Our machinery co-operative serves growers of white asparagus, who can no longer find enough hands to cut it. We need a trailed harvesting robot that works three ridges at once and takes only the ripe spears.

1. Ridges stand 2.0 m apart and are 1.2 m wide at the foot, leaving an 800 mm furrow floor. The crest is 450 mm above the furrow, ±50 mm. Tyres must stay on the furrow floor.
2. Find spears 16 to 28 mm thick whose tips are within 80 mm of the surface but have not broken it. Cut them up to 240 mm below the crest, leave the younger ones, and close the ridge again.
3. Cover a band 400 mm wide on each ridge, with the tractor up to 50 mm off line.
4. Work at a steady 0.4 m/s, with up to two ripe spears in any 3 m of ridge.
5. The ridges lie under foil. It must be back in place behind the machine.
6. One person, standing on board, packs for all three rows at 700 to 900 mm above their feet. Carry that person (150 kg), 20 full crates of up to 20 kg and 20 empties. Crates are 390 x 330 x 210 mm and nest.
7. The tractor offers an 80 mm ball (ISO 24347) 1030 mm above the furrow, for 3000 kg at most, a 540 rpm shaft with six splines on 35 mm, 12 V lighting and hydraulic trailer brakes.
8. Size at most 11.5 m long, 6 m wide and 2.8 m high; mass at most 6.5 t empty. It stays on farm tracks.
9. On-board electrics are 400 V, with a demand of 24 kW at most, protected to IP54 against wet sand.
10. A stop must be in reach at each packing point and in the cab. After a stop or power loss, no cutting tool may be dragged through the crop.
11. We will build five a year. Our workshop welds, machines and assembles; regional suppliers offer castings, forgings, plastics, rubber, sheet work, electronics and coatings.

## Design

**What the field asks**

The machine never stops, the spears are invisible, and each cut takes over a second. At 0.4 m/s, two spears in 3 m leave 7.5 s for both. The main loads are soil on the sensors and tools, and three heavy row units hung across 4 m. Masses and soil pressures below are estimates, still to be tested.

**1. Three equal units in one truss**

One wide frame would put all the machinery in one weldment. I make three identical row units, each held by eight M16 screws, so five machines need fifteen of one thing.
- The middle unit hangs inside a truss, with 45 mm between hood and chord on each side. The outer two hang outside it.
- An outer unit of about 1140 kg puts 5.6 kN on the front beam, 1.51 m outside the truss post. That is 8.5 kN m on 140 x 140 x 8 tube (176 cm³), or 48 MPa static.
- Truss chords are 70 x 70 x 4. At their rear end, leaving out the truss's own weight, which helps, (24 x 7.5 − 17 x 5.4 − 3.4 x 6.1) kN m / 0.925 m / 2 gives 36 kN a chord, or 35 MPa.
- There the low chord ends part-way up the rear upright and bends it: 36 x 0.38 x 0.93 / 1.31 = 9.8 kN m on 59 cm³, or 166 MPa.

In S355 the beam and the chords have ample room for jolts. The upright has about twofold room against yielding, and is to be load tested; fatigue at its weld with the low chord is still to be worked out, and may ask for a thicker wall.

**2. Feeling for spears that no camera sees**

A camera needs a broken crest, which is too late. Thin electrodes run through the ridge instead and sense a spear's water.
- 23 wires of 5 mm at 20 mm pitch leave 15 mm gaps, so a 16 mm spear can't slip through.
- They reach 110 mm into a 450 mm crest. Moist sand at 100 kPa gives 0.1 x 5 x 110 = 55 N each, 165 mm below the pivot: 9.1 N m. The servo gives 0.25 x 10 x 5 x 0.9 = 11.3 N m.
- At the holder's edge the wire sees 55 x 145 / 12.3 = 650 MPa, hence spring steel.
- On contact the wire swings back at 540°/s. At mid-depth that is 1.6 m/s against 0.4 m/s forward, so it leaves the spear. At 65° its tip is just clear of the crest.
- A probe with its motor is 138 mm wide. Seven staggered ranks give 140 mm between probes in one rank; six would give only 120. Neighbours stand 315 or 420 mm apart, so they don't push the soil along together.

**3. A probe box that follows the ridge**

Three rods, two lift actuators (±150) and one shift actuator (±100) hold the box. Total drag is 23 x 55 = 1265 N, acting 545 mm below the lower rods. With the rods 300 mm apart, the upper one takes 2.3 kN, plus about 0.8 kN from the box's weight. M16 ball joints take it 25 mm from their plate: 3100 x 25 / 244 = 320 MPa at the thread's core, so the studs must be ordered in class 8.8, which yields at 640. Ultrasonic sensors read the crest, and two skis feed the signal into the soil.

**4. A tool that stands still over moving ground**

Plunge, cut and lift take 1.4 s. A head fixed to the frame would drag 560 mm through the ridge in that time. So the heads ride on a carriage with 2000 mm of travel that runs backward at ground speed.
- One head needs 4.0 s from plunge until it is back over the row, with its knife still to open, against 3.75 s allowed. Two heads on one carriage take turns, and handle two spears in 6.0 s, or 2.4 m.
- The carriage servo gives 5.5 x 5 x 0.95 / 0.048 = 540 N. On about 174 kg that is 3.1 m/s².
- Sealed roller guides carry the carriage and the heads, because sand ruins recirculating balls.

**5. Two fixed motors for each head**

A plunge motor riding on the traverse would add 9 kg, or 270 N at 30 m/s². Instead both servos sit on the head plate and share one belt laid in a T. Turning together they traverse; turning apart they plunge.
- Together they give 2 x 4.8 x 3 x 0.95 / 0.0315 = 870 N, and 2000 N peak. Soil should ask 500 to 900 N.
- Carriage and traverse yield at 400 N while a tool is buried. With the soil's push two thirds down the buried length, that is 400 x 1.03 = 410 N m at the plunge slider, which bears 510.

**6. A cage that cuts, holds and empties**

Gripping a spear bruises it. A three-walled cage of 3 mm 304 sheet goes over it instead. Its bore is 50 mm wide: a 28 mm spear plus ±10 mm of doubt about its place. Along the row the jaw's tines narrow it to 43 mm at the tip of a long spear, which leaves ±7 mm.
- The blade goes in edge first, then turns a quarter and closes the cage. It is 420 steel at 52 HRC.
- Its cylinder gives 800 N on a 50 mm arm, so 800 x 50 / 44.4 = 900 N at the edge at either end of its turn.
- Windows shed sand, and a forked jaw rakes the spear out. Both cylinders stay above the soil.

**7. From ridge to packer**

An open sieve belt over the ridge's right flank lets sand fall back. A slotted-flight elevator then lifts each spear, lying flat, straight up through a bay only 480 mm long; a sloping conveyor would need far more length. A comb rolls the spear into a tray 780 to 860 mm above the deck.

Behind the heads a turning dish rubs the holes shut. Its sole is flat for 519 mm and rises less than 2 mm by 536 mm, which is as far as the tools' hinge screws reach: 2 x (232 + 36). It floats ±100 mm on the crest.

**8. Foil round the side**

Leading three foils over the roof would put them in the packer's way. Each passes under the front beam, along a shelf on the unit's left, and down over rollers. A swept bow spreads it over the ridge again.

**9. Power and lines**

The tractor's shaft drives a 30 kVA generator and a 44 l/min pump. Three discs take 29 l/min and six knives 9. Each row has its own cabinet. Seven lines lie side by side in the carriage's energy chain, at a radius of 90 mm.

**Making fifteen row units a year**

- Frames: sawn S355 tube, welded, with holes drilled in jigs, and flow-drilled where a thread has only a 3 mm wall. Shims take up the error in length.
- Hoods and screens: 2 mm 5052, laser cut and folded where needed, with slots in the long panels for growth in the sun.
- Guards: 6 mm polycarbonate, routed, in three panels.
- Cages, trays and combs: 304 sheet, folded and passivated.
- Gear cases (345 a year): milled 6061. The pocket that takes the motor's pilot also sets the gear centres.
- Probe wheels: C45, turned with their shaft and hobbed.
- Repair dish: spun from a round blank, so it needs no press tool.
- Bought: servos, guides, belts, drums, actuators, stub axles, generator and cabinets.

**Assembly and service**

1. Weld and paint the truss; fit coupling, jack, axles and wheels.
2. Weld and paint the row frames. Build probe boxes and heads on the bench.
3. Fit elevator, carriage, heads, conveyor, disc and probe box; then close the unit.
4. Slide in the left unit from its side, lift the middle one into the truss from below, then slide in the right one. Shim and bolt each as it goes in. Until all three hang, a prop must stand under the front beam's left end: the first unit, 1140 kg at 2.0 m from the middle, would tip the bare truss.
5. Fit power pack, deck, cables and hoses.

Two hatches and three removable screens a row open the carriage and heads. A blade comes off with two screws; its bronze bushes are changed with it.

**Check against the brief**

- Tyres on the furrow floor: met. They span 840 to 1160 mm from the centre line, on a floor from 600 to 1400: 240 mm to spare on each side, or 190 with the tractor off line. Legs 270 mm further out would stand steadier, but put the tyres 30 mm over the floor's end. With 24 of 54 kN on the ball and the mass centre taken as 1.6 m up, the machine tips on a side slope of 26°: 0.556 x 1.0 / (1.6 − 0.444 x 1.03) = 0.49. A packer at the deck's edge takes 150 x 1.5 = 225 of the 5500 x 0.556 = 3060 kg m that hold it down. The mass centre's height is still to be measured.
- Spear size and sensing depth: met on paper; detection is to be tested, and so is whether it places a 28 mm spear within ±7 mm along the row.
- Leaving the younger spears: **missed** at 110 mm, and to be tested. There the wires also touch tips that lie 80 to 110 mm deep, but held higher they would lose ripe ones near 80 mm. The controller must know the younger by their weaker signal, from less than 110 − 80 = 30 mm of touch; whether it can is open.
- Cutting depth: met. It is 400 − 130 = 270 mm under the lowest crest, where 240 is asked.
- Ridge closed: to be tested.
- 400 mm band, 50 mm off line: **missed**. Probes reach it, but knives stop at 232 mm of the 250 needed. Spears in the last 18 mm wait for the next pass. The traverse must reach them, with the conveyor, the elevator and the hood's right wall further out and the dish's sole 2 x 18 = 36 mm wider; room for all this is to be worked out.
- Speed and spear density: 2.4 m for two spears, or 0.4 x (6.0 + 1.0) = 2.8 m when a carriage must wait for power, of the 3 m allowed. The last 0.2 m rests on planned times, so this isn't shown until the cycle has been timed in soil.
- Foil: to be tested.
- Packing height: met at the trays, 780 to 860 mm, and at the top crate of each rack. The lower edge of its rim is 30 + 0.342 x 1386 + 0.94 x 210 = 701 mm up, and the upper edge 0.342 x 330 = 113 mm more. A welded rack can err by more than that 1 mm over the limit, so its foot must be made higher. The next crate down is 113 mm lower, too low to pack, so a 15 mm catch holds the top one for filling until the packer lifts its edge over. At the rack's foot a 130 mm lip, stayed by the rack's sides, meets a sliding crate above its mass centre, which is about 105 mm up; over a lip of 40 mm it could topple off the deck. Whether it slides down gently is to be tested.
- One packer for three rows: **missed**. A stack of empties leaves only 120 mm beside the truss's end upright, so the packer can't pass from the middle outlet to the outer ones. The stacks must move, and so must the front racks, whose corners, 129 mm behind the upright and 382 mm beside it, would still narrow the way to √(129² + 382²) = 403 mm; where to is still to be worked out.
- Deck load: room for 20 full crates and 26 empties; strength to be proved by a load test.
- Tractor interfaces: met in their sizes, with a coupling for an 80 mm ball at 1030 mm, six splines on 35 mm for 540 rpm, a 7-pin 12 V socket and hydraulic brake couplings. The coupling load, about 24 kN of 29, is to be weighed.
- Size: met, at 10.3 m with the drive shaft, 5.4 m and 2.51 m, within 11.5, 6 and 2.8 m.
- Mass: estimated at 5.5 t, or 6.0 t by adding up the assemblies; to be weighed.
- 24 kW at 400 V: not shown yet. Carriage, one head and the low-voltage supplies at full rating make 8.4 kW a row, or 25 kW if all three coincide, 1 kW too much. So the main controller lets only two carriages pull forward at once, which leaves 25.2 − 2.5 = 22.7 kW. The third waits 1.0 s at most, of the 7.5 − 6.0 = 1.5 s to spare: over 2.0 m a carriage gathers speed for 2 / 3.1 = 0.65 s, runs steadily for 0.35 s and then brakes. But these powers are outputs: with 0.24 kW for the main cabinet's supply, only 24 − 22.9 = 1.1 kW is left for the losses of motors, drives and supplies. The true draw is to be worked out and measured; if it is over 24 kW, the controller must hold back the heads as well.
- IP54: met by the cabinets, main switch, belt drums, stop buttons and probe motors, which are bought to IP54, IP65 or IP66; to be tested for the rest, such as the other servos, actuators, valve blocks, generator and probe box.
- Stops: met at each outlet, 995 mm above the deck; to be met in the cab by a button on a lead that comes with every machine. It plugs into the socket on the trailer box; while that is empty the stop circuit is open, and the machine doesn't start. The model has the socket, but the button and its lead must still be added. Capacitors hold 300 J a head to lift the tool, whose weight takes 14 x 9.81 x 0.6 = 82 J. The rest is for soil; to be tested, as is the 0.5 s delay. Then brakes hold the heads and the probe box up, and closed valves hold knives and jaws.

Other weak spots: M6 threads cut in 3 mm tube walls would have only three turns, so they are flow-drilled, which about doubles them. The handrail tops out at the usual 1100 mm, but its 600 mm gap at the stairs has no gate: **missed**. A gate that swings inward would strike the rear racks, whose crates stand 106 mm in front of its posts, and these racks leave only 424 mm to walk between. Its room is to be worked out together with theirs. New and moved pieces are still to be drawn in the model below, and every change asked for here holds up its release.

design.py (build123d, millimetres) builds the pieces and their assembly, and ends with product, the parts list, where each made piece names the folder of its shop programs. Its other words: bodies: what moves as one, the first standing still; joins: how the copies of a body hold; joints: a tree, each at 0 in the pose drawn; loops: pins that close a linkage; couples: gears, screws, belts and cables; rolls: how it runs on the floor; cables: drawn only; order: each copy with the way it comes from, and how far; show: about six seconds of the product at work; stands: false if it is held, hung or bolted down; mounted: what a wall, door or bench holds; along: threaded on before the wire is fixed; carries: the load of its use; yearly: how many are made in a year; spec: the ratings, loads, sizes and flows of such a product; drives: what moves each axis; tools: tool points with their payload. Part 1 of 6:

FILE: design.py
"""Trailed three-row selective asparagus harvester.

+x points rearward, -y is the left side, z = 0 is the floor of the furrow.
A piece that occurs once in its sub-assembly has that sub-assembly's datum as its origin.
"""

from collections import namedtuple
from contextlib import contextmanager
from functools import cache, partial
from math import acos, asin, atan2, cos, degrees, hypot, pi, radians, sin, sqrt, tan

from build123d import *


# ---- Rows ----
ROW_PITCH = 2000
ROWS = {"left": -ROW_PITCH, "middle": 0, "right": ROW_PITCH}
CREST = 450  # top of a ridge above the furrow

# ---- Truss and chassis ----
CHORD, CHORD_WALL = 70, 4
LACING, LACING_WALL = 50, 3
TRUSS_Y = 455
TOP_CHORD_Z, LOW_CHORD_Z = (2440, 2510), (1515, 1585)
FRONT_BEAM_X, FRONT_BEAM_Z = (-5330, -5190), (1330, 1470)  # the foil passes under it to the shelves
REAR_BEAM_X, REAR_BEAM_Z = (40, 180), (966, 1166)
BEAM_HALF, BEAM_WALL = 2280, 8  # the beams reach past the outer units' hanger pads
WIDE_UPRIGHT_X, END_UPRIGHT_X = (130, 270), (690, 760)
SIDE_NODE, SIDE_BAY, PLAN_NODE, PLAN_BAY, NODE_GAP = -5185, 1325, -5110, 1150, 50
TRUSS_TIE_X = (-5260, -470)
REAR_BRACE = (Vector(315, 0, TOP_CHORD_Z[0]), Vector(645, 0, REAR_BEAM_Z[1]))
FRONT_BRACE_Y = (45, 370)
APEX_X, APEX_Y, APEX_Z = (-6420, -6400), 65, (1570, 1750)
DRAWBAR, DRAWBAR_FRONT, DRAWBAR_Z = 200, -7200, (1520, 1720)
HITCH_Z, HITCH_BOLT, HITCH_PLATE = 1030, 55, 25
BEARER_Y, BEARER_Z = 135, (1335, 1405)  # under the nose, for the power pack
GENERATOR_X, TANK_X, PACK_BOLT_X, PTO_DROP = -6200, -5620, 160, 550
JACK_X, JACK_Y, JACK_Z, JACK_PAD_Z, JACK_PAD_T, JACK_FOOT_Z, JACK_TRAVEL = -7100, 220, (640, 1500), 1100, 20, 560, 660
TRAILER_BOX_Z, TRAILER_BOX_SCREW, FRONT_STOP_Y = 1130, 75, 1100
WHEEL_X, WHEEL_D, WHEEL_W, RIM_D = 1510, 800, 320, 432
AXLE_HALF, LEG_Y, LEG_WALL, STUB_BOLT = 1400, (700, 800), 8, 60  # the tyres run in the middle of the furrow floor
HUB_FACE, WHEEL_PCD, WHEEL_PILOT = 230, 205, 161  # six M18 on 205, as on farm trailers
HANGER_BOLTS = [(y, z) for y in (-220, 220) for z in (-30, 30)]
HANGER_PAD, HANGER_SHIM = 16, 4
HEIGHT_HOLES = range(-2, 3)  # stub axles and coupling bolt on one hole higher or lower, to suit the ridges

# ---- Deck ----
DECK_Z, DECK_T = 1250, 4
JOIST_W, JOIST_Z = 40, (REAR_BEAM_Z[1], DECK_Z - DECK_T)
JOIST_X = (60, 820, 1360, 1770, 2180)
WING_Y, STEP_Y, LANDING_Y, LANDING_X = 2510, 1850, 985, 2210
NOTCH_Y, EAR = (410, 500), (-10, 2420)
STAIR_Y, STAIR_TOP_X, STAIR_RUN, STAIR_FOOT_Z, STRINGER_T = (555, 970), (1940, 2205), 545, 290, 4
TREAD_RISE, TREAD_DEPTH, TREAD_T = 317, 230, 3
DRAINS = [(x, y) for x in (-70, 70) for y in (-160, 160)]
STAIR_BOLTS, POST_PAD = [(1985, 1228), (2135, 1228)], (45, 80, 10)
DECK_BOLTS = [(JOIST_X[0], y) for y in (-2100, -1000, 1000, 2100)] + [(JOIST_X[1], y) for y in (-TRUSS_Y, TRUSS_Y)]
RAIL_D, RAIL_WALL, RAIL_H, RAIL_BEND, KNEE_D, KNEE_WALL, KNEE_Z = 48.3, 3.2, 1076, 75, 42.4, 2.6, 526
SIDE_RAIL, REAR_RAIL, GATE_RAIL = 1260, 750, 640  # from post to post
SIDE_RAIL_AT, REAR_RAIL_AT, GATE_RAIL_AT = (30, 2470), (1745, 990), (1800, 300)
RACK_ANGLE, RACK_LENGTH, RACK_W, RACK_FOOT, RACK_T = 20, 1590, 326, 30, 3
RACKS = [(1055, 2470), (1475, 1810)]  # the low ends
RACK_EDGE, RACK_TAB, POST_COLLAR = 6, (100, 36), (70, 6)
RACK_LIP, RACK_CATCH = 130, (200, 6, 15)  # the lip stands higher than a full crate's mass centre
CRATE_RIM, CRATE_BASE, CRATE_H, CRATE_BAND = (390, 330), (310, 250), 210, 45
CRATE_GRIP, CRATE_RIB, CRATE_RECESS = (110, 20), 10, 7
FIRST_CRATE, CRATES_A_RACK, STACK_AT, CRATES_A_STACK = 231, 5, (1075, 655), 13
SIGN_Y, SIGN_TOP, SIGN_SCREW = 1700, 1283, 100
LAMP_SCREWS = [(2012, 1150), (2047, 1150)]

# ---- Row unit: hood and frame ----
FRAME, FRAME_WALL, LIGHT = 60, 3, 40  # square tubes
FRONT_X, BULKHEAD_X, REAR_X = (-5170, -5110), (-580, -520), (-40, 20)
HALF, TOP, SHOULDER_Z, SHOULDER_ANGLE, SKIN = 373, 2368, 2150, 40, 2
SHOULDER_Y = -HALF + (TOP - SHOULDER_Z) / tan(radians(SHOULDER_ANGLE))
POST_FOOT, SEAM_Z, SEAM_Y, SKIRT_Z, PANEL_FRONT = 480, 1848, 110, 1425, -5120
PANEL_SCREW_X, SEAM_SCREW, PANEL_BEND = (-4900, -3550, -2200, -850), 14, 6
PANEL_SLOT, GUARD_HOLE = 10, 10  # the panels grow in the sun
END_PANEL_X, END_PANEL_INSET, END_PANEL_SCREW_Z = (-578, -18), 12, (1460, 1810, 1890)  # the two panels under the outlet
LEFT_SILL_Z = (1440, 1500)
RIGHT_SILL_Y, RIGHT_SILL_Z, SILL_SCREW_Y = (HALF, 513), (1432, 1492), 395
CROSS_Z, WAIST_Z = (1340, 1460), (1290, 1350)
REAR_CROSS_Z = (1006, 1126)
OUTLET_Y, OUTLET_Z = (70, 130), (1930, 1990)
SLOT_X, SLOT_Z, TRAY_SCREW_Z = (-475, -85), (2195, 2250), 2150
LINER_SCREW_X, TRAY_SCREW_X = (-440, -120), (-400, -160)
REAR_PANEL_SCREWS = [(-343, 1420), (-343, 1860), (-100, 1320), (180, 1320)]
FRONT_PANEL_SCREWS = [(y, 2050) for y in (-343, 343)]
HOOP_Z, HOOP_REACH, HOOP_D, HOOP_WALL, STRAP_T = (1495, 1665), 340, 33.7, 2.6, 6
HOOP_SCREWS = [(y, z) for y in (-343, 343) for z in (1530, 1580, 1630)]
GUARD_Y, SHELF_Z, GUARD_FOOT, GUARD_T = (-596, -556), 1212, 480, 6
GUARD_POST_X, GUARD_FRONT_X, GUARD_SCREW_Z, GUARD_NOTCH = (-4170, -1830, -420), -5050, (800, 1100), (-4110, 700)
GUARD_JOINT_X, GUARD_JOINT_W, GUARD_GAP = (-2960, -670), 80, 6  # three panels, as a sheet is not longer
GUARD_FOOT_SCREW_X, GUARD_NOTCH_SCREW_X = [-4060 + 420 * k for k in range(10)], (-4820, -4400)
GUARD_REAR_X, GUARD_END_T, SHELF_REAR_X = -190, 3, -370
SHELF_SCREW_X = (-4700, -3400, -2100, -800)
SCREEN_POST_X, SCREEN_BAY, SCREEN_FOOT = (-5100, -2550, -1750, -950, -150), 800, (520, 560)
SCREEN_SCREW_X, SCREEN_SCREW_Z, SCREEN_EDGE_Z, SCREEN_LAP = [-4800 + 390 * k for k in range(6)], (750, 1000, 1250), (540, 1448), 10
ROLLERS, ENTRY_ROLLER, ROLLER_D, CHEEK_T = [(-305, 1262), (-165, 1000)], (-5230, 1172), 89, 6
ENTRY_CHEEK_TOP, FAIRLEAD_AT, FAIRLEAD_Z = 1290, (-5345, -338), 1090
OUTER_CHEEK_SCREWS, INNER_CHEEK_SCREWS, CHEEK_PAD_T = [(-345, 1192), (-295, 1192)], [(-10, 960), (-10, 1200)], 12
FOIL_BEAM_X, FOIL_BEAM_Z, FOIL_BEAM_WALL, FOIL_BEAM_SCREW_Z = (20, 180), (680, 880), 6, (730, 830)
BOW_D, BOW_WALL, BOW_BEND, WIDE_BEND = 26.9, 2.6, 55, 120
BOW_Y, BOW_Z, BOW_APEX, BOW_WING = (-560, 485), 635, (140, 600), 260
KNEE_Y, BOW_KNEE_Z, FOIL_FINGER_TOP, FOIL_LUG_AT = -618, (770, 830), 1125, (115, 260)
TRAY_PATH, TRAY_T = [(130, 2180), (130, 2110), (-235, 2030), (-235, 2085)], 1.5
STOP_Z, STOP_SCREW = 2245, 42  # stop button
HATCH_X, HATCH_Z, HATCH_SIZE, HATCH_LAP = (-3860, -1210), 1875, (720, 550), 30  # in the right wall, at the carriage's pulleys and under the truss's upper nodes

# ---- Carriage ----
AXIS_Y = 42.5  # middle of the beam, and of the heads' traverse
X_BEAM_W, X_BEAM_Z = 200, (2268, TOP)
CARRIAGE_X, X_TRAVEL, X_GAUGE, X_SLIDERS = -2400, 1000, 65, 200
X_RAIL_SCREWS = [0, *[side * (300 + 240 * k) for side in (-1, 1) for k in range(5)]]
X_RAIL_HOLE = 10  # the long rails are ordered with ISO 273 coarse holes for M8, which take up the error in pitch between rail and beam
CARRIAGE_T, CARRIAGE_HALF, CARRIAGE_LEG, CARRIAGE_TIE, CARRIAGE_WALL = 10, 365, (60, 120), (100, 60), 6
X_PULLEY_D, X_PULLEY_Z, X_BELT_T, X_BELT_Y, X_PULLEY_SPAN, BRACKET_T = 94, 2210, 4, (170, 220), 1500, 10
X_CLAMP_SCREWS = [(x, y) for x in (-60, 60) for y in (X_BELT_Y[0] - 9, X_BELT_Y[1] + 9)]
VALVE_SCREW_Z = (1700, 1790)
TROUGH_X, TROUGH_Y, TROUGH_Z, TROUGH_T, TROUGH_HANGER_X = (-4050, -730), (241, 370), (2140, 2185), 3, (-4020, -760)
CHAIN_W, CHAIN_H, CHAIN_INSIDE, CHAIN_R, CHAIN_END_X, CHAIN_TONGUE = 116, 36, (100, 25), 90, (20, 80), (30, 5)
GUIDES = {43: (21, 37, 4), 63: (28, 50, 8)}  # by width: rail height, height over all, thickness of the rail's back
X_GUIDE, Y_GUIDE, Z_GUIDE, DISC_GUIDE = (63, 180, (-54, 54)), (43, 190, (-40, 40)), (63, 290, (-70, 0, 70)), (63, 180, (-54, 54))  # width, slider length, its M8 holes
FLANGE, FLANGE_BOLT, PILOT_D, SHAFT_D, KEY = 100, 40.7, 80, 22, 6  # 100 flange, four M8 on a 115 circle
PULLEY_SEATS = {"Carriage": (14, 75), "Head": (67, 100)}  # on the servo's shaft, from its flange
FLANGE_BOLTS = [(a * FLANGE_BOLT, b * FLANGE_BOLT) for a in (-1, 1) for b in (-1, 1)]

# ---- Cutting head; its x runs from the head plate toward the knife ----
HEAD_Z, HEAD_GAP, HEAD_T, HEAD_PLATE_Z = 1330, 300, 15, (-202, 95)
TRAVERSE, PLUNGE, OVERRUN, Y_RAIL_Z, Z_SLIDER_Z = 280, 600, 10, (-178, 72), -65
HEAD_PULLEY_Y, HEAD_PULLEY_D, HEAD_BELT_T, HEAD_BELT_X, IDLER_D, TOP_IDLER_D = 362.5, 60, 3, (66.5, 91.5), 50, 80
IDLER_AT = tuple(d / 2 + HEAD_BELT_T + IDLER_D / 2 for d in (TOP_IDLER_D, HEAD_PULLEY_D))
HEAD_BOLTS, HEAD_DOWELS = [(y, z) for y in (-35, 35) for z in (-120, 30)], [(0, -100), (0, 40)]
Y_RAIL_SCREWS, Z_RAIL_SCREWS = (-360, -245, -130, 130, 245, 360), [145 * k for k in range(-3, 4)]
CROSS_SLIDE_X = (GUIDES[43][1], GUIDES[43][1] + 12)
COLUMN, COLUMN_WALL, COLUMN_Z, TOP_IDLER_Z, ECCENTRIC = 50, 4, (-225, 785), 742, 3
COLUMN_X = (CROSS_SLIDE_X[1] + GUIDES[63][1], CROSS_SLIDE_X[1] + GUIDES[63][1] + COLUMN)
HEAD_OFFSET = HEAD_GAP / 2 + sum(COLUMN_X) / 2
ANCHOR_Z, ANCHOR_H, ANCHOR_T, TOOL_BOLT, HEAD_CLAMP = -145, 80, 6, (128, 28), (48, 10.5)
CAGE_T, CAGE_TOP, KNIFE_Z = 3, 48, -600
WINDOW_X, WINDOW_W, WINDOW_H, WINDOW_Z = (109, 138), 30, 68, (-486, -402, -318)
BLADE_W, BLADE_T, BLADE_BEVEL, BLADE_X, BLADE_SCREW = 56, 3, 20, (-26, 11), 19  # its x and the stirrup's run from the hinge
STIRRUP_X, STIRRUP_R, STIRRUP_T, STIRRUP_GAP = (-13, 24), 32, 4, 57
HINGE, KNIFE_CRANK = (116, KNIFE_Z + BLADE_T + STIRRUP_T + STIRRUP_R), 50
KNIFE_PIN, KNIFE_STROKE = (HINGE[0] + KNIFE_CRANK, HINGE[1] - KNIFE_CRANK), 2 * KNIFE_CRANK  # a quarter turn
KNIFE_ROD_D, KNIFE_ROD_TOP, RAM_THREAD, KNIFE_PIN_D, KNIFE_BUSH_D, KNIFE_LUG_T = 12, -265, 14, 6, 8, 4
PIVOT, PIN_D, BUSH_D, BOSS_D = (128, -250), 12, 16, 22  # the jaw's pivot stays 30 above the crest at full depth
JAW_STROKE, JAW_SWING, FORK_Z, LUG_T = 60, 45, 20, 5
CRANK_PIN = (PIVOT[0] + JAW_STROKE / 2 / tan(radians(JAW_SWING / 2)), PIVOT[1] + JAW_STROKE / 2)
FORK_PINS = {"Knife": (KNIFE_PIN[0], FORK_Z), "Jaw": (CRANK_PIN[0], FORK_Z)}
JAW_GAP, JAW_T, JAW_BAR_D, JAW_BAR_AT = 58.5, 4, 12, (92, -274)  # 0.9 of end play over the pivot's bushes and over the ram's eye
JAW_EYE_W = 57.6
TINE_T, TINE_PITCH, TINE_Z = 3, 15, (-520, -264)

# ---- Probe box ----
PROBES, PROBE_PITCH, RANKS, RANK_PITCH, FIRST_RANK = 23, 20, 7, 105, -4830
PROBE_Z, PROBE_D, PROBE_LENGTH, PROBE_STUB, PROBE_SWING = 560, 5, 244, 24, 65
HOLDER_X, HOLDER_Y, HOLDER_T, PROBE_OFFSET, PROBE_THREAD, CROSS_PIN = (-13, 19), (-20, 14), 15, 12, 22, (4, 24)
MODULE, WHEEL_TEETH, PINION_TEETH, SHIFT, BACKLASH = 1, 60, 12, 0.3, 0.1
CENTRES = MODULE * (WHEEL_TEETH + PINION_TEETH) / 2
CASE_R, CASE_TOP, CASE_T, LID_T, POCKET_Z, POCKET_R = 36, 62, 31, 3, 16, (32, 11)
BEARING_D, SEAT_Z, RELIEF_D, RELIEF_Z, PIVOT_D, GAP_D = 26, 4, 21, 3, 10, 10.6  # for a 3000 double-row bearing
SEAT_D = BEARING_D - 0.02
TONGUE, TONGUE_X, TONGUE_RELIEF, MOUNT_AT = (10, 3.5), 14, 6, (-14, 9)
MOTOR_EAR, MOTOR_PILOT, MOTOR_L = 27, 2 * POCKET_R[1], 88
TEETH_Z, COLLAR_D, PIVOT_END, PROBE_AT = (18, 27.5), 14, -16, -8
BOX_X, BOX_Y, BOX_T, BOX_H, BOX_FLANGE, MAST_T = (-4930, -4118), (-275, 345), 4, 114, 26, 10
BOX_Z = (PROBE_Z + CASE_TOP, PROBE_Z + CASE_TOP + BOX_H)
BOX_LID_T, GASKET_T, GASKET_GAP = 3, 3, 2
BOX_LID_SCREWS = [(-4910 + 190 * k, y) for k in range(5) for y in (BOX_Y[0] - 16, BOX_Y[1] + 16)]
BOARD_SIZE, BOARD_HOLE, BOARD_X, BOARD_Y, STANDOFF = (160, 100), (72.5, 42), (-4725, -4410), -203, 16
INPUTS, INPUT_PITCH, INPUT_Y, SERVICE_PLUGS = 12, 10, 43, [(-45, -40), (0, -40), (45, -40)]  # bus, sensor and ski
SONAR_AT, JUNCTION_X, JUNCTION_SCREW = [(-4900, -140), (-4900, 140)], -4895, 105
SKI_Y, SKI_W, SKI_T, SKI_SCREW_Z, INSULATOR, BLADE_DEPTH = 253, 40, 10, (648, 708), 30, 80
Stud = namedtuple("Stud", "d reach thread ball eye plate")  # reach runs from the ball's centre to the plate that it is bolted to
MAST_CHEEK_T, MAST_TUBE, MAST_TUBE_WALL, MAST_TUBE_Z, MAST_RIB_TOP, MAST_CHEEK_DEPTH = 12, 80, 5, 680, 925, 112
RAM_STUD, ROD_STUD = Stud(12, 35, 28, 22, (36, 12), MAST_T), Stud(16, 25, 34, 28, (42, 14), MAST_CHEEK_T)
ROD_Y, ROD_X, ROD_Z, ROD_RISE = 100, (-5060, -4170), (940, 1240), 50
LIFT_Y, LIFT_Z, LIFT_RANGE = 250, (800, 1560), (-150, 150)
SHIFT_ENDS, SHIFT_RANGE = ((430, 1060), (-130, 1030)), 100
CHEEK_Y = (ROD_Y - ROD_STUD.reach - MAST_CHEEK_T, ROD_Y - ROD_STUD.reach)

# ---- Conveyor, elevator, repair disc and cabinets ----
DRUM_D, DRUM_GAP, BELT_T = 80, 7, 2
CONVEYOR_X, CONVEYOR_Y, CONVEYOR_Z, CONVEYOR_T = (-3720, -475), (293, 359), 640, 3
CONVEYOR_NECK, CONVEYOR_WALL_Z, CONVEYOR_BAYS, CONVEYOR_BAR_D = 3, (610, 702), 8, 10
STRAND_W, STRAND_GAP, STRANDS, BELT_RIBS = 8, 6, 4, 16
CONVEYOR_SCREW_X, CONVEYOR_PULL = (-3550, -2750, -1950, -1150, -600), 115  # it is drawn forward past the elevator's mast, and then taken out
CONVEYOR_SLOT = 12
ELEVATOR_Y, ELEVATOR_Z, FLIGHT, FLIGHTS, LOADING_Z, FINGER_STEP = 254, (640, 2255), 55, 24, 655, 4
FLIGHT_X, DRUM_SHIM = (-405, -90), 3  # the conveyor ends past the front mast, so that no spear overhangs it
COMB_X, COMB_TOOTH, COMB_T, COMB_ANGLE = [sum(FLIGHT_X) / 2 + 75 * (k - 1.5) for k in range(4)], 16, 3, 23
ELEVATOR_X = (BULKHEAD_X[1] + LIGHT, REAR_X[0] - LIGHT)
DISC_X, DISC_D, DISC_T, DISC_FLOAT = -800, 640, 4, 200
DISC_Z = CREST - DISC_FLOAT / 2  # it hangs on its lower stop until a ridge lifts it
DISC_SOLE, DISC_ANGLE, DISC_BEND = 530, 30, 20
DISC_BOSS, DISC_RECESS, DISC_WASHER = (180, 10), 36, (34, 3)
DISC_HUB, DISC_SHAFT, DISC_KEY, DISC_BOLT, DISC_ARM_T = (50, 45), 25, 8, 53, 10
DISC_RAIL_Z, DISC_RAIL_SCREWS = 790, (-170, -55, 55, 170)
DISC_SLIDER_Z = DISC_RAIL_Z - DISC_FLOAT / 2
DISC_ARM_Z = DISC_Z + DISC_T + DISC_BOSS[1] + DISC_HUB[1] + 8
CABINET_SIZE, CABINET_AT, MAIN_CABINET_Y = (600, 250, 600), (-3625, 820), 1000
GLAND_AT = (-4370, 1300)  # in the front screen
CABINET_LUGS, LUG_PLATE = [(x, z) for x in (-325, 325) for z in (200, 570)], 6
CABINET_POST_X, MAIN_CABINET_Z, ISOLATOR_Z, ISOLATOR_SCREW = (-5315, -5275), 700, 1110, 90
CABINET_COVER_SCREWS = [(x, z) for x in (-285, 285) for z in (15, 585)]
BAYS, BAY_SCREW_Z, PANEL_Y = (-220, -110, 0, 110, 220), (200, 480), 240
SOCKET_Y, ENTRY_Z = (120, 150, 180, 210), (40, 140)
FAN_AT, VENT_AT, FAN_SIZE = (-190, 105), (190, 510), 150
EARTH_AT, MAIN_EARTH_AT = (-3220, 1476), (600, 1355)
TRACKER_D, TRACKER_PIVOT, TRACKER_SCREW_Z = 318, (-490, 690), (690, 800)
TRACKER_ARM_L, TRACKER_DROOP, TRACKER_SWING = 272, 42, 47  # its arm hangs on its lower stop too

# ---- Materials and finishes ----
S235, S355, STAINLESS, SHEET_ALU, ALU = "mild steel S235", "structural steel S355", "stainless steel 304", "aluminium 5052-H32", "aluminium 6061-T6"
TEAL, GREY, WHITE, YELLOW = "#04454f paint", "#c4c4c6 paint", "#f1f1f1 paint", "#fdc010 paint"

PX, PY, PZ = Vector(1, 0, 0), Vector(0, 1, 0), Vector(0, 0, 1)
CUT, LEAD_IN = Mode.SUBTRACT, 0.5
EDGE_BREAK = 0.3  # on the cut edges of large pieces that lie open to the hand; small ones are tumbled
CLEAR = {4: 4.5, 5: 5.5, 6: 6.6, 8: 9, 10: 11, 12: 13.5, 16: 17.5, 18: 20}  # clearance holes; a hole of the nominal size is tapped
ACCESS = {6: 12, 8: 15, 10: 18, 12: 20, 16: 25}  # lets a cap screw's head through to the far wall of a tube
PITCH = {4: 0.7, 5: 0.8, 6: 1, 8: 1.25, 10: 1.5, 12: 1.75, 16: 2, 18: 2.5}


# ======== Features, for use inside BuildPart ========


def about(centre, size):
    return centre - size / 2, centre + size / 2


def mid(span):
    return sum(span) / 2


def spot(axis, level, u, v):
    """The point (u, v) of the plane across axis at that level; u and v are the other two of x, y, z."""
    return Vector(*{"x": (level, u, v), "y": (u, level, v), "z": (u, v, level)}[axis])


def spots(axis, level, points):
    return [spot(axis, level, *p) for p in points]


def rounded(points, radii, closed=True):
    """Lines through the points, with an arc at each corner that has a radius."""
    corners = []
    for k, (p, r) in enumerate(zip(points, radii)):
        if not r:
            corners.append((p, None, p))
            continue
        a, b = (points[k - 1] - p).normalized(), (points[(k + 1) % len(points)] - p).normalized()
        half = acos(a.dot(b)) / 2
        corners.append((p + a * (r / tan(half)), p + (a + b).normalized() * (r / sin(half) - r), p + b * (r / tan(half))))
    edges = []
    for k, (start, crown, end) in enumerate(corners):
        if crown is not None:
            edges.append(Edge.make_three_point_arc(start, crown, end))
        following = corners[(k + 1) % len(corners)][0]
        if (closed or k < len(corners) - 1) and (following - end).length > 1e-6:
            edges.append(Edge.make_line(end, following))
    return Wire(edges)


def sketch(axis, level, outline):
    """A face from corners (u, v) or (u, v, radius)."""
    return Face(rounded([spot(axis, level, *p[:2]) for p in outline], [p[2] if len(p) > 2 else 0 for p in outline]))


def oblong(us, vs, r=0):
    return [(us[0], vs[0], r), (us[1], vs[0], r), (us[1], vs[1], r), (us[0], vs[1], r)]


def slab(axis, span, outline, mode=Mode.ADD):
    extrude(sketch(axis, span[0], outline), amount=span[1] - span[0], dir=spot(axis, 1, 0, 0), mode=mode)


def block(xs, ys, zs, mode=Mode.ADD):
    slab("z", zs, oblong(xs, ys), mode)


def rod(d, axis, span, at=(0, 0), mode=Mode.ADD):
    rods(d, axis, span, [at], mode)


def rods(d, axis, span, points, mode=Mode.ADD):
    with Locations(*[Plane(spot(axis, mid(span), *p), z_dir=spot(axis, 1, 0, 0)) for p in points]):
        Cylinder(d / 2, abs(span[1] - span[0]), mode=mode)


def holes(d, axis, span, points=((0, 0),)):
    rods(d, axis, span, points, CUT)


def slots(length, axis, span, points):
    """For M6 screws in a long sheet: they take up the error in pitch along x, and its growth in the sun."""
    for x, v in points:
        slab(axis, span, oblong(about(x, length), about(v, CLEAR[6]), CLEAR[6] / 2), CUT)


def sunk_holes(d, axis, seat, far, points):
    """For screws that bear inside the tube's wall at seat, and come in through the far wall."""
    holes(CLEAR[d], axis, (seat, far), points)
    holes(ACCESS[d], axis, (mid((seat, far)), far), points)


def spun(outline, mode=Mode.ADD):
    """Revolves corners (r, z) about the z axis."""
    revolve(sketch("y", 0, outline), Axis.Z, mode=mode)


def drilled_depth(d, thread):
    return thread + 2 * PITCH[d]


def tapped(d, at, way, thread):
    """A blind tapped hole with its pilot."""
    core, depth = d - PITCH[d], drilled_depth(d, thread)
    outline = [(0, 0), (d / 2, 0), (d / 2, thread), (core / 2, thread), (core / 2, depth), (0, depth + core / 2 / tan(radians(59)))]
    revolve(Plane(at, z_dir=way) * sketch("y", 0, outline), Axis(at, way), mode=CUT)


def trim(at, normal):
    """A saw cut: what lies toward the normal falls away."""
    split(bisect_by=Plane(at, z_dir=normal), keep=Keep.BOTTOM)


def tube(axis, xs, ys, zs, wall):
    """A length of rectangular hollow section that fills the given spans."""
    spans = dict(x=xs, y=ys, z=zs)
    length, (us, vs) = spans.pop(axis), spans.values()
    slab(axis, length, oblong(us, vs, 1.5 * wall))
    slab(axis, length, oblong((us[0] + wall, us[1] - wall), (vs[0] + wall, vs[1] - wall), 0.5 * wall), CUT)


def fold(axis, span, path, t, r=None):
    """Folded sheet: path is one face of it, and the metal lies to the right of the path."""
    r, points = r or t, [complex(*p) for p in path]
    ways = [(b - a) / abs(b - a) for a, b in zip(points, points[1:])]
    face, back = [], []
    for k, p in enumerate(points):
        a, b = ways[max(k - 1, 0)], ways[min(k, len(ways) - 1)]
        q, turn = p - 1j * t * (a + b) / (1 + (b / a).real), (b / a).imag
        near, far = (0, 0) if abs(turn) < 1e-9 else (r, r + t) if turn > 0 else (r + t, r)
        face.append((p.real, p.imag, near))
        back.append((q.real, q.imag, far))
    slab(axis, span, face + back[::-1])


def break_edges(size, t):
    """Chamfers the edges cut so far, on both faces of a sheet that is t thick; size 0 leaves the blank as the laser cuts it."""
    if size:
        rims = [e for f in faces() if 2 * f.area > t * sum(w.length for w in f.wires()) for e in f.edges()]
        chamfer([e for e in rims if rims.count(e) == 1], size)


def break_ends(axis, ends=(0, -1)):
    """Chamfers the sawn ends of a tube that lie open, inside and outside; 0 is the lower end along the axis."""
    chamfer([e for k in ends for e in faces().sort_by(axis)[k].edges()], EDGE_BREAK)


def break_mouths(size, axis, wall=0):
    """Chamfers the mouths of the access holes in a tube's first (0) or last (-1) wall along the axis; size 0 leaves them as drilled."""
    if size:
        chamfer(faces().sort_by(axis)[wall].edges().filter_by(GeomType.CIRCLE), size)


def bent_tube(path, d, wall, r):
    """r is the radius of all bends, or of each in turn."""
    points, radii = [Vector(p) for p in path], r if isinstance(r, tuple) else [r] * (len(path) - 2)
    with BuildPart() as part:
        with BuildSketch(Plane(points[0], z_dir=points[1] - points[0])):
            Circle(d / 2)
            Circle(d / 2 - wall, mode=CUT)
        sweep(path=rounded(points, [0, *radii, 0], closed=False))
    return part.part


def laid(a, b, normal):
    """Where a brace lies: its x runs from a to b, and its mitres turn about its z."""
    way = b - a
    return Plane(a, x_dir=way, z_dir=way.cross(normal * way.dot(normal))).location


def brace(size, wall, a, b, first, last=None):
    """A square tube from a to b, whose ends are cut across the given normals."""
    plane, length = Plane(laid(a, b, first)), (b - a).length
    with BuildPart() as part:
        tube("x", (-size, length + size), about(0, size), about(0, size), wall)
        for x, normal, way in ((0, first, -1), (length, last or first, 1)):
            local = Vector(normal.dot(plane.x_dir), normal.dot(plane.y_dir), 0)
            trim((x, 0, 0), local * (way * local.X))
    return part.part


def plain_tube(axis, xs, ys, zs, wall):
    with BuildPart() as part:
        tube(axis, xs, ys, zs, wall)
    return part.part


def gear_face(teeth, shift, level, phase=0):
    """Involute spur teeth at 20 degrees; one tooth points at the angle phase."""
    pressure, pitch = radians(20), MODULE * teeth / 2
    base, root, tip = pitch * cos(pressure), pitch - MODULE * (1.25 - shift), pitch + MODULE * (1 + shift)
    involute = lambda a: tan(a) - a
    half = lambda r: (pi * MODULE / 2 + 2 * shift * MODULE * tan(pressure) - BACKLASH) / (2 * pitch) + involute(pressure) - involute(acos(min(base / r, 1)))
    polar = lambda r, a: Vector(r * cos(a), r * sin(a), level)
    radii, edges = (root, (root + tip) / 2, tip), []
    for k in range(teeth):
        a = radians(phase) + 2 * pi * k / teeth
        up, down = [polar(r, a - half(r)) for r in radii], [polar(r, a + half(r)) for r in radii[::-1]]
        edges += [Edge.make_three_point_arc(*up), Edge.make_line(up[2], down[0]), Edge.make_three_point_arc(*down)]
        edges.append(Edge.make_line(down[2], polar(root, a + 2 * pi / teeth - half(root))))
    return Face(Wire(edges))


# ======== The list of pieces ========

PIECES, MAKERS = {}, {}


def listed(name, maker, entry):
    PIECES[name], MAKERS[name] = entry, cache(maker)
    return MAKERS[name]


def title(maker):
    return maker.__name__.removeprefix("make_").replace("_", " ").capitalize()


def made(material, finish):
    return lambda maker: listed(title(maker), maker, {"folder": maker.__name__.removeprefix("make_"), "material": material, "finish": finish})


def bought(name, grams, finish, **more):
    return lambda maker: listed(title(maker), maker, {"bought": name, "grams": grams, "finish": finish, **more})


def threads(d, axis, span, points=((0, 0),), male=False, pitch=None):
    return [{"male": male, "d": d, "pitch": pitch or PITCH[d], "from": list(spot(axis, span[0], *p)), "to": list(spot(axis, span[1], *p))} for p in points]


# ======== Standard fasteners ========
# Screws without a lock nut are set with medium-strength thread locker.
# Threads in 3 mm tube walls are flow-drilled, to about twice the wall; they are drawn as the bare wall, tapped

STANDARD = {"Cap screw": "ISO4762", "Button screw": "ISO7380", "Bolt": "ISO4017", "Lock nut": "ISO7040"}
CAP_HEAD, BUTTON_HEAD = {4: 7, 5: 8.5, 6: 10, 8: 13, 10: 16, 12: 18, 16: 24}, {4: 7.6, 5: 9.5, 6: 10.5, 8: 14, 10: 17.5}
SPANNER, BOLT_HEAD = {4: 7, 5: 8, 6: 10, 8: 13, 10: 16, 12: 18, 16: 24, 18: 27}, {10: 6.4, 12: 7.5, 16: 10, 18: 11.5}
NUT_HEIGHT, NUT_COLLAR = {4: 3.2, 5: 4.7, 6: 5.2, 8: 6.8, 10: 8.4, 12: 10.8, 16: 14.8}, {4: 1.8, 5: 1.5, 6: 1.8, 8: 2.4, 10: 3, 12: 3.6, 16: 4.8}


def hexagon(flats):
    return [(flats / sqrt(3) * cos(k * pi / 3), flats / sqrt(3) * sin(k * pi / 3)) for k in range(6)]


def make_screw(kind, d, length):
    with BuildPart() as part:
        rod(d, "z", (-length, 0))
        if kind == "Cap screw":
            rod(CAP_HEAD[d], "z", (0, d))
            slab("z", (0.45 * d, d), hexagon(0.75 * d), CUT)
        elif kind == "Button screw":
            spun([(0, 0), (BUTTON_HEAD[d] / 2, 0), (BUTTON_HEAD[d] / 2, 0.15 * d), (0.4 * d, 0.55 * d), (0, 0.55 * d)])
            slab("z", (0.2 * d, d), hexagon(0.6 * d), CUT)
        elif kind == "Bolt":
            slab("z", (0, BOLT_HEAD[d]), hexagon(SPANNER[d]))
        else:
            slab("z", (-0.45 * d, 0), hexagon(0.5 * d), CUT)
    return part.part


def make_nut(d):
    with BuildPart() as part:
        slab("z", (0, NUT_HEIGHT[d]), hexagon(SPANNER[d]))
        rod(0.9 * SPANNER[d], "z", (NUT_HEIGHT[d], NUT_HEIGHT[d] + NUT_COLLAR[d]))
        holes(d, "z", (0, 2 * d))
    return part.part


def dowel(d, length):
    def make_dowel():
        with BuildPart() as part:
            rod(d, "z", (0, length))
            chamfer(part.edges().filter_by(GeomType.CIRCLE), 0.1 * d)
        return part.part

    listed(f"Dowel {d}x{length}", make_dowel, {"bought": f"ISO2338 {d}x{length}"})
    return f"Dowel {d}x{length}"


# ======== Truss and chassis: S355 hollow sections, MIG welded ========

CHORD_Y = about(0, CHORD)
DECK_BOLTS_FRONT = DECK_BOLTS[:4]
SIDE_BRACE = (Vector(NODE_GAP, 0, LOW_CHORD_Z[1]), Vector(SIDE_BAY - NODE_GAP, 0, TOP_CHORD_Z[0]))
PLAN_BRACE = (Vector(NODE_GAP, CHORD / 2 - TRUSS_Y, 0), Vector(PLAN_BAY - NODE_GAP, TRUSS_Y - CHORD / 2, 0))


def front_brace_ends(side):
    return Vector(mid(FRONT_BEAM_X), side * FRONT_BRACE_Y[0], FRONT_BEAM_Z[1]), Vector(mid(FRONT_BEAM_X), side * FRONT_BRACE_Y[1], TOP_CHORD_Z[0])


def nose_ends(side, upper):
    z = TOP_CHORD_Z[0] + 15 if upper else mid(LOW_CHORD_Z)
    return Vector(FRONT_BEAM_X[0], side * TRUSS_Y, z), Vector(APEX_X[1], side * APEX_Y, APEX_Z[upper])


def hanger_bolts(z):
    return [(row + y, z + dz) for row in (-ROW_PITCH, 0, ROW_PITCH) for y, dz in HANGER_BOLTS]


FRONT_STOP_SCREWS = [(mid(FRONT_BEAM_X), side * FRONT_STOP_Y + dy) for side in (-1, 1) for dy in (-STOP_SCREW, STOP_SCREW)]


@made(S355, TEAL)
def make_front_beam(edge_break=EDGE_BREAK):  # carries the three units' front ends
    with BuildPart() as part:
        tube("y", FRONT_BEAM_X, (-BEAM_HALF, BEAM_HALF), FRONT_BEAM_Z, BEAM_WALL)
        break_ends(Axis.Y)
        sunk_holes(16, "x", *FRONT_BEAM_X[::-1], hanger_bolts(mid(FRONT_BEAM_Z)))
        break_mouths(edge_break, Axis.X)
        holes(5, "z", about(FRONT_BEAM_Z[1], 20), FRONT_STOP_SCREWS)
        holes(8, "x", about(FRONT_BEAM_X[0], 20), [MAIN_EARTH_AT])
    return part.part


ISOLATOR_SCREWS = [(mid(CABINET_POST_X), ISOLATOR_Z + dz) for dz in (-ISOLATOR_SCREW, ISOLATOR_SCREW)]


@made(S355, TEAL)
def make_cabinet_post():  # the main cabinet hangs upright on two of them
    with BuildPart() as part:
        tube("z", CABINET_POST_X, about(0, LIGHT), (MAIN_CABINET_Z + 100, FRONT_BEAM_Z[0]), CHORD_WALL)
        break_ends(Axis.Z, [0])
        holes(8, "x", about(CABINET_POST_X[1], 12), [(0, MAIN_CABINET_Z + z) for x, z in CABINET_LUGS if x > 0])
        holes(6, "y", about(-LIGHT / 2, 12), ISOLATOR_SCREWS)
    return part.part


@made(S355, TEAL)
def make_rear_beam(edge_break=EDGE_BREAK):
    with BuildPart() as part:
        tube("y", REAR_BEAM_X, (-BEAM_HALF, BEAM_HALF), REAR_BEAM_Z, BEAM_WALL)
        break_ends(Axis.Y)
        sunk_holes(16, "x", *REAR_BEAM_X, hanger_bolts(mid(REAR_BEAM_Z)))
        break_mouths(edge_break, Axis.X, -1)
        holes(8, "z", about(REAR_BEAM_Z[1], 20), DECK_BOLTS_FRONT)
    return part.part


@made(S355, TEAL)
def make_main_rail():
    with BuildPart() as part:
        tube("x", (REAR_BEAM_X[1], WHEEL_X - DRAWBAR / 2), about(0, 100), REAR_BEAM_Z, BEAM_WALL)
        holes(8, "z", about(REAR_BEAM_Z[1], 20), [(JOIST_X[1], 0)])
    return part.part


@made(S355, TEAL)
def make_axle_beam():
    with BuildPart() as part:
        tube("y", about(0, DRAWBAR), (-AXLE_HALF, AXLE_HALF), REAR_BEAM_Z, BEAM_WALL)
        break_ends(Axis.Y)
    return part.part


STUB_BOLTS = [(a * STUB_BOLT, b * STUB_BOLT) for a in (-1, 1) for b in (-1, 1)]


@made(S355, TEAL)
def make_wheel_leg(edge_break=EDGE_BREAK):  # the middle ridge passes between the legs
    with BuildPart() as part:
        tube("z", about(0, DRAWBAR - 20), about(0, LEG_Y[1] - LEG_Y[0]), (-2 * STUB_BOLT - 40, REAR_BEAM_Z[0] - WHEEL_D / 2), LEG_WALL)
        break_ends(Axis.Z, [0])
        sunk_holes(16, "y", *about(0, LEG_Y[1] - LEG_Y[0])[::-1], [(side * STUB_BOLT, k * STUB_BOLT) for side in (-1, 1) for k in HEIGHT_HOLES])
        break_mouths(edge_break, Axis.Y)
    return part.part


@made(S355, TEAL)
def make_top_chord():
    return plain_tube("x", (FRONT_BEAM_X[1], END_UPRIGHT_X[1]), CHORD_Y, CHORD_Y, CHORD_WALL)


@made(S355, TEAL)
def make_low_chord():
    return plain_tube("x", (FRONT_BEAM_X[1], WIDE_UPRIGHT_X[0]), CHORD_Y, CHORD_Y, CHORD_WALL)


@made(S355, TEAL)
def make_truss_post():
    return plain_tube("z", FRONT_BEAM_X, CHORD_Y, (FRONT_BEAM_Z[1], TOP_CHORD_Z[1]), CHORD_WALL)


@made(S355, TEAL)
def make_wide_upright():
    return plain_tube("z", WIDE_UPRIGHT_X, CHORD_Y, (REAR_BEAM_Z[1], TOP_CHORD_Z[0]), CHORD_WALL)


@made(S355, TEAL)
def make_end_upright():
    return plain_tube("z", END_UPRIGHT_X, CHORD_Y, (REAR_BEAM_Z[1], TOP_CHORD_Z[0]), CHORD_WALL)


@made(S355, TEAL)
def make_truss_tie():
    return plain_tube("y", CHORD_Y, about(0, 2 * TRUSS_Y - CHORD), CHORD_Y, CHORD_WALL)


@made(S355, TEAL)
def make_side_brace():
    return brace(LACING, LACING_WALL, *SIDE_BRACE, PZ)


@made(S355, TEAL)
def make_plan_brace():
    return brace(LACING, LACING_WALL, *PLAN_BRACE, PY)


@made(S355, TEAL)
def make_front_brace():
    return brace(LACING, LACING_WALL, *front_brace_ends(1), PZ)


@made(S355, TEAL)
def make_rear_brace():
    return brace(CHORD, CHORD_WALL, *REAR_BRACE, PZ)


@made(S355, TEAL)
def make_upper_nose_tube():
    return brace(CHORD, CHORD_WALL, *nose_ends(1, True), PX)


@made(S355, TEAL)
def make_lower_nose_tube():
    return brace(CHORD, CHORD_WALL, *nose_ends(1, False), PX)


@made(S355, TEAL)
def make_foot_gusset():  # at the foot of each wide upright, and under the front end of each top chord
    with BuildPart() as part:
        slab("y", about(0, 8), [(0, 0), (170, 0), (170, 90), (20, 260), (0, 260)])
    return part.part


@made(S355, TEAL)
def make_post_cap():  # closes a truss post against the rain
    with BuildPart() as part:
        slab("z", (0, 3), oblong(about(0, FRONT_BEAM_X[1] - FRONT_BEAM_X[0] - 4), about(0, CHORD - 4), 4))
    return part.part


@made(S355, TEAL)
def make_chord_cap():
    with BuildPart() as part:
        slab("x", (0, 3), oblong(about(0, CHORD - 4), about(0, CHORD - 4), 4))
    return part.part


@made(S355, TEAL)
def make_apex_plate(edge_break=EDGE_BREAK):
    with BuildPart() as part:
        slab("x", APEX_X, oblong(about(0, 260), (DRAWBAR_Z[0] - 20, APEX_Z[1] + 70), 15))
        break_edges(edge_break, APEX_X[1] - APEX_X[0])
    return part.part


@made(S355, TEAL)
def make_drawbar():
    with BuildPart() as part:
        tube("x", (DRAWBAR_FRONT, APEX_X[0]), about(0, DRAWBAR), DRAWBAR_Z, BEAM_WALL)
        trim((DRAWBAR_FRONT + DRAWBAR / 2, 0, mid(DRAWBAR_Z)), -PX - PZ)
    return part.part


HITCH_BOLTS = [(a * HITCH_BOLT, HITCH_Z + b * HITCH_BOLT) for a in (-1, 1) for b in (-1, 1)]
JACK_PAD_Y, JACK_BOLTS = (DRAWBAR / 2, DRAWBAR / 2 + JACK_PAD_T), [(JACK_X + a * 60, JACK_PAD_Z + b * 70) for a in (-1, 1) for b in (-1, 1)]
TRAILER_BOX_SCREWS = [(JACK_X, TRAILER_BOX_Z + dz) for dz in (-TRAILER_BOX_SCREW, TRAILER_BOX_SCREW)]


@made(S355, TEAL)
def make_hitch_post():
    with BuildPart() as part:
        tube("z", (DRAWBAR_FRONT, DRAWBAR_FRONT + DRAWBAR), about(0, DRAWBAR), (HITCH_Z - 2 * HITCH_BOLT - 45, DRAWBAR_Z[1]), BEAM_WALL)
        break_ends(Axis.Z, [0])
        trim((DRAWBAR_FRONT + DRAWBAR / 2, 0, mid(DRAWBAR_Z)), PX + PZ)
        holes(6, "y", about(-DRAWBAR / 2, 20), TRAILER_BOX_SCREWS)
    return part.part


@made(S355, TEAL)
def make_jack_pad():
    with BuildPart() as part:
        slab("y", JACK_PAD_Y, oblong(about(JACK_X, 170), about(JACK_PAD_Z, 200), 10))
        holes(16, "y", JACK_PAD_Y, JACK_BOLTS)
    return part.part


@made(S355, TEAL)
def make_hitch_plate(edge_break=EDGE_BREAK):
    with BuildPart() as part:
        slab("x", (DRAWBAR_FRONT - HITCH_PLATE, DRAWBAR_FRONT), oblong(about(0, 170), about(HITCH_Z, 4 * HITCH_BOLT + 70), 10))
        break_edges(edge_break, HITCH_PLATE)
        holes(16, "x", (DRAWBAR_FRONT - HITCH_PLATE, DRAWBAR_FRONT), [(side * HITCH_BOLT, HITCH_Z + k * HITCH_BOLT) for side in (-1, 1) for k in HEIGHT_HOLES])
    return part.part


PACK_BOLTS = [centre + side * PACK_BOLT_X for centre in (GENERATOR_X, TANK_X) for side in (-1, 1)]
PACK_FEET = [(a * PACK_BOLT_X, b * BEARER_Y) for a in (-1, 1) for b in (-1, 1)]


@made(S355, TEAL)
def make_pack_bearer():  # stays the hitch post and carries the power pack
    with BuildPart() as part:
        tube("x", (DRAWBAR_FRONT + 20, FRONT_BEAM_X[0]), CHORD_Y, BEARER_Z, CHORD_WALL)
        break_ends(Axis.X, [0])
        sunk_holes(12, "z", *BEARER_Z, [(x, 0) for x in PACK_BOLTS])
    return part.part


# ======== Running gear and power pack, bought ========

WHEEL_BOLTS = [(WHEEL_PCD / 2 * cos(k * pi / 3), WHEEL_PCD / 2 * sin(k * pi / 3)) for k in range(6)]
STUB_AXLE = "stub axle 3000 kg with hydraulic drum brake and spring parking brake, tapered roller bearings, cassette seal, hub 6 x M18 on 205"
WHEEL = "implement wheel 320/55-17, smooth tyre on a steel rim"
TYRE_Z = about(200, WHEEL_W)


@bought("flanged coupling for an 80 mm ball, ISO 24347, 3000 kg upright load", 11000, "blackened steel")
def make_towing_eye():
    ball = -168
    with BuildPart() as part:
        slab("x", (-30, 0), oblong(about(0, 150), about(0, 150), 18))
        rod(70, "x", (-130, -30))
        with Locations((ball, 0, 0)):
            Sphere(56)
            Sphere(40, mode=CUT)
        block((ball - 60, ball + 60), about(0, 120), (-60, -35), CUT)
        holes(80, "z", (-35, 0), [(ball, 0)])
        holes(CLEAR[16], "x", (-30, 0), [(y, z - HITCH_Z) for y, z in HITCH_BOLTS])
    return part.part


JACK = "parking jack 3000 kg, 660 stroke, side crank and self-locking screw"
JACK_PLATE_Y = (JACK_PAD_Y[1], JACK_PAD_Y[1] + 16)


@bought(JACK, 20000, "zinc steel")
def make_jack():  # takes the 24 kN of the nose when the tractor is away; its crank is drawn fixed
    top = JACK_Z[1]
    with BuildPart() as part:
        slab("y", JACK_PLATE_Y, oblong(about(JACK_X, 170), about(JACK_PAD_Z, 200), 10))
        block(about(JACK_X, 50), (JACK_PLATE_Y[1], JACK_Y), about(JACK_PAD_Z, 200))
        slab("z", JACK_Z, oblong(about(JACK_X, 80), about(JACK_Y, 80), 8))
        rod(18, "y", (JACK_Y, JACK_Y + 90), (JACK_X, top - 25))
        rod(18, "z", (top - 230, top - 10), (JACK_X, JACK_Y + 78))
        rod(24, "y", (JACK_Y + 65, JACK_Y + 180), (JACK_X, top - 215))
        block(about(JACK_X, 70.2), about(JACK_Y, 70.2), (JACK_Z[0], top - 50), CUT)
        holes(CLEAR[16], "y", JACK_PLATE_Y, JACK_BOLTS)
    return part.part

@bought(JACK, 13000, "zinc steel")
def make_jack_leg():  # wound up for work
    with BuildPart() as part:
        slab("z", (JACK_FOOT_Z, JACK_FOOT_Z + 10), oblong(about(JACK_X, 200), about(JACK_Y, 200), 20))
        block(about(JACK_X, 70), about(JACK_Y, 70), (JACK_FOOT_Z + 10, JACK_Z[1] - 50))
    return part.part


TRAILER_BOX_Y = (-DRAWBAR / 2 - 70, -DRAWBAR / 2)


@bought("trailer connection box with 7-pin 12 V socket ISO 1724, two brake couplings ISO 5676, breakaway valve and a socket for the cab terminal", 3200, "#26282b paint")
def make_trailer_box():  # the tractor's leads and hoses plug into its front
    back = TRAILER_BOX_Y[1]
    with BuildPart() as part:
        slab("y", (back - 4, back), oblong(about(JACK_X, 60), about(TRAILER_BOX_Z, 2 * TRAILER_BOX_SCREW + 20), 5))
        slab("y", TRAILER_BOX_Y, oblong(about(JACK_X, 160), about(TRAILER_BOX_Z, 130), 8))
        rods(26, "x", (JACK_X - 105, JACK_X - 80), [(mid(TRAILER_BOX_Y), TRAILER_BOX_Z + 30 * (k - 1.5)) for k in range(4)])
        holes(CLEAR[6], "y", (back - 4, back), TRAILER_BOX_SCREWS)
    return part.part


@bought(STUB_AXLE, 17000, "black paint", threads=threads(16, "z", (0, 25), STUB_BOLTS))
def make_stub_axle():
    with BuildPart() as part:
        slab("z", (0, 25), oblong(about(0, 175), about(0, 175), 15))
        spun([(0, 25), (45, 25), (45, 100), (135, 100), (135, 106), (35, 106), (35, 260), (0, 260)])
        holes(16, "z", (0, 25), STUB_BOLTS)
    return part.part


@bought(STUB_AXLE, 26000, GREY, threads=threads(18, "z", (HUB_FACE, HUB_FACE - 35), WHEEL_BOLTS))
def make_wheel_hub():
    with BuildPart() as part:
        spun([(35.05, 106.5), (140, 106.5), (140, 190), (125, 195), (125, HUB_FACE), (80, HUB_FACE), (80, 245), (48, 250), (45, 300, 10), (0, 300), (0, 260.1), (35.05, 260.1)])
        holes(18, "z", (HUB_FACE - 35, HUB_FACE), WHEEL_BOLTS)
    return part.part


@bought("wheel bolt M18 x 35, 10.9", 115, "zinc steel", threads=threads(18, "z", (0, -35), male=True))
def make_wheel_bolt():
    return make_screw("Bolt", 18, 35)


@bought(WHEEL, 24000, GREY, material=S235)
def make_wheel_rim():
    r, (z0, z1), face = RIM_D / 2, TYRE_Z, HUB_FACE + 10
    with BuildPart() as part:
        spun([(WHEEL_PILOT / 2, HUB_FACE), (150, HUB_FACE), (r - 6, 270), (r - 6, z0 + 20), (r + 10, z0 + 14), (r + 10, z0 + 22), (r, z0 + 26), (r, z1 - 26),
              (r + 10, z1 - 22), (r + 10, z1 - 14), (r - 6, z1 - 20), (r - 8, 282), (147, face), (WHEEL_PILOT / 2, face)])
        holes(CLEAR[18], "z", (HUB_FACE, face), WHEEL_BOLTS)
    return part.part


@bought(WHEEL, 32000, "black rubber", material="rubber NR")
def make_tyre():
    r, (z0, z1) = RIM_D / 2, TYRE_Z
    with BuildPart() as part:
        spun([(r, z0 + 26), (r + 10, z0 + 22), (r + 30, z0, 30), (WHEEL_D / 2, z0, 75), (WHEEL_D / 2, z1, 75), (r + 30, z1, 30), (r + 10, z1 - 22), (r, z1 - 26)])
    return part.part


PUMP_AT, PUMP_SCREW = (-300, -PTO_DROP - 60), 53
GENERATOR = "PTO generator 400 V 30 kVA 43 A with step-up gear from 540 to 1500 rpm, pump pad and 50 A breaker"
PTO_X, PTO_D, SPLINE_ROOT, SPLINE_W, GENERATOR_FACE = -480, 35, 29, 8.7, -470  # 35 mm with six splines, ISO 500 type 1
GUARD_FLANGE_SCREWS = [(95 * cos(k * pi / 2), 95 * sin(k * pi / 2)) for k in range(4)]
GENERATOR_GUARD_SCREWS = [(y, z - PTO_DROP) for y, z in GUARD_FLANGE_SCREWS]
DRIVE_SHAFT = "telescopic PTO drive shaft 35 mm 6 splines, two universal joints, wide-angle at the tractor, torque limiter 1400 N m, full guard ISO 5674"


def splines(play=0):
    half = SPLINE_W / 2 + play
    root, tip = (sqrt((d / 2 + play) ** 2 - half**2) for d in (SPLINE_ROOT, PTO_D))
    corners = [p * complex(cos(k * pi / 3), sin(k * pi / 3)) for k in range(6) for p in (root - 1j * half, tip - 1j * half, tip + 1j * half, root + 1j * half)]
    return [(p.real, p.imag) for p in corners]


@bought(GENERATOR, 210000, "#4a4f55 paint",
        threads=threads(12, "z", (0, -28), PACK_FEET) + threads(10, "x", (PUMP_AT[0], PUMP_AT[0] - 25), [(y, PUMP_AT[1]) for y in (-PUMP_SCREW, PUMP_SCREW)])
        + threads(8, "x", (GENERATOR_FACE, GENERATOR_FACE + 20), GENERATOR_GUARD_SCREWS))
def make_generator():
    with BuildPart() as part:
        rod(370, "x", (-300, 300), (0, -220))
        for x, y in PACK_FEET:
            block(about(x, 70), about(y, 60), (-150, 0))
        slab("x", (GENERATOR_FACE, PUMP_AT[0]), oblong(about(0, 260), (-PTO_DROP - 130, -90), 110))
        holes(PTO_D + 0.1, "x", (GENERATOR_FACE, -330), [(0, -PTO_DROP)])
        holes(8, "x", (GENERATOR_FACE, GENERATOR_FACE + 20), GENERATOR_GUARD_SCREWS)
        block((20, 220), (150, 240), (-300, -140))  # terminal box
        holes(12, "z", (-28, 0), PACK_FEET)
        holes(10, "x", (PUMP_AT[0] - 25, PUMP_AT[0]), [(y, PUMP_AT[1]) for y in (-PUMP_SCREW, PUMP_SCREW)])
    return part.part


@bought(GENERATOR, 1600, "steel")
def make_generator_shaft():
    with BuildPart() as part:
        rod(PTO_D, "z", (-149.9, 0))
        slab("z", (0, 70), splines())
    return part.part


GUARD_FLANGE = (PTO_X - GENERATOR_FACE, PTO_X - GENERATOR_FACE + 4)


@bought(DRIVE_SHAFT, 15000, "blackened steel")
def make_drive_shaft():  # limiter, joint, sliding tubes and joint are drawn in line and as one
    with BuildPart() as part:
        spun([(0, 0), (30, 0), (30, 15), (62, 15), (62, 70), (30, 80), (52, 105), (52, 150), (25, 175), (25, 244), (30, 244), (30, 249.9), (25, 249.9), (25, 262.1), (30, 262.1), (30, 268), (25, 268),
              (25, 690), (62, 735), (62, 790), (30, 810), (30, 870), (0, 870)])
        for span in ((0, 70), (800, 870)):
            slab("z", span, splines(0.03), CUT)
    return part.part


@bought(DRIVE_SHAFT, 2500, "#e0b020 plastic", material="HDPE")
def make_shaft_guard():  # screwed to the generator, it stands still and covers all that turns
    back, front = GUARD_FLANGE
    with BuildPart() as part:
        spun([(77, back), (110, back), (110, front), (80, front), (80, 180), (45, 230), (45, 670), (80, 720), (80, 880), (77, 880), (77, 721), (42, 671),
              (42, 262), (25.1, 262), (25.1, 250), (42, 250), (42, 229), (77, 179)])
        holes(CLEAR[8], "z", GUARD_FLANGE, GUARD_FLANGE_SCREWS)
    return part.part


@bought("gear pump 32 cm3, 100 bar, SAE A flange", 5400, "aluminium")
def make_pump():  # 44 l/min, for three discs (29) and six knives (9)
    with BuildPart() as part:
        slab("x", (0, 14), oblong(about(0, 132), about(0, 84), 40))
        slab("x", (14, 145), oblong(about(0, 80), about(0, 100), 20))
        holes(CLEAR[10], "x", (0, 14), [(-PUMP_SCREW, 0), (PUMP_SCREW, 0)])
    return part.part


@bought("hydraulic tank 60 l with return filter, 24 V fan cooler, relief valve, 24 V dump valve and a manifold of twelve ports with flow controls, filled", 85000, "#4a4f55 paint", threads=threads(12, "z", (0, -28), PACK_FEET))
def make_oil_tank():
    with BuildPart() as part:
        slab("x", about(0, 420), oblong(about(0, 520), (-350, -30), 30))
        rods(40, "z", (-30, 0), PACK_FEET)
        rod(70, "z", (-30, 40), (0, 0))  # filler
        block(about(0, 300), (260, 300), (-200, -60))  # manifold
        block(about(0, 360), (-350, -260), (-320, -60))  # cooler
        holes(12, "z", (-28, 0), PACK_FEET)
    return part.part


# ======== Deck, racks, rails and stairs ========

DECK_SPAN = (DECK_Z - DECK_T, DECK_Z)
JOIST = about(0, JOIST_W)
STAIR_TIE_Y = (STAIR_Y[0] - JOIST_W / 2, STAIR_Y[1] - STRINGER_T - JOIST_W / 2)  # each lies against a stringer
JOIST_H = about(0, JOIST_Z[1] - JOIST_Z[0])
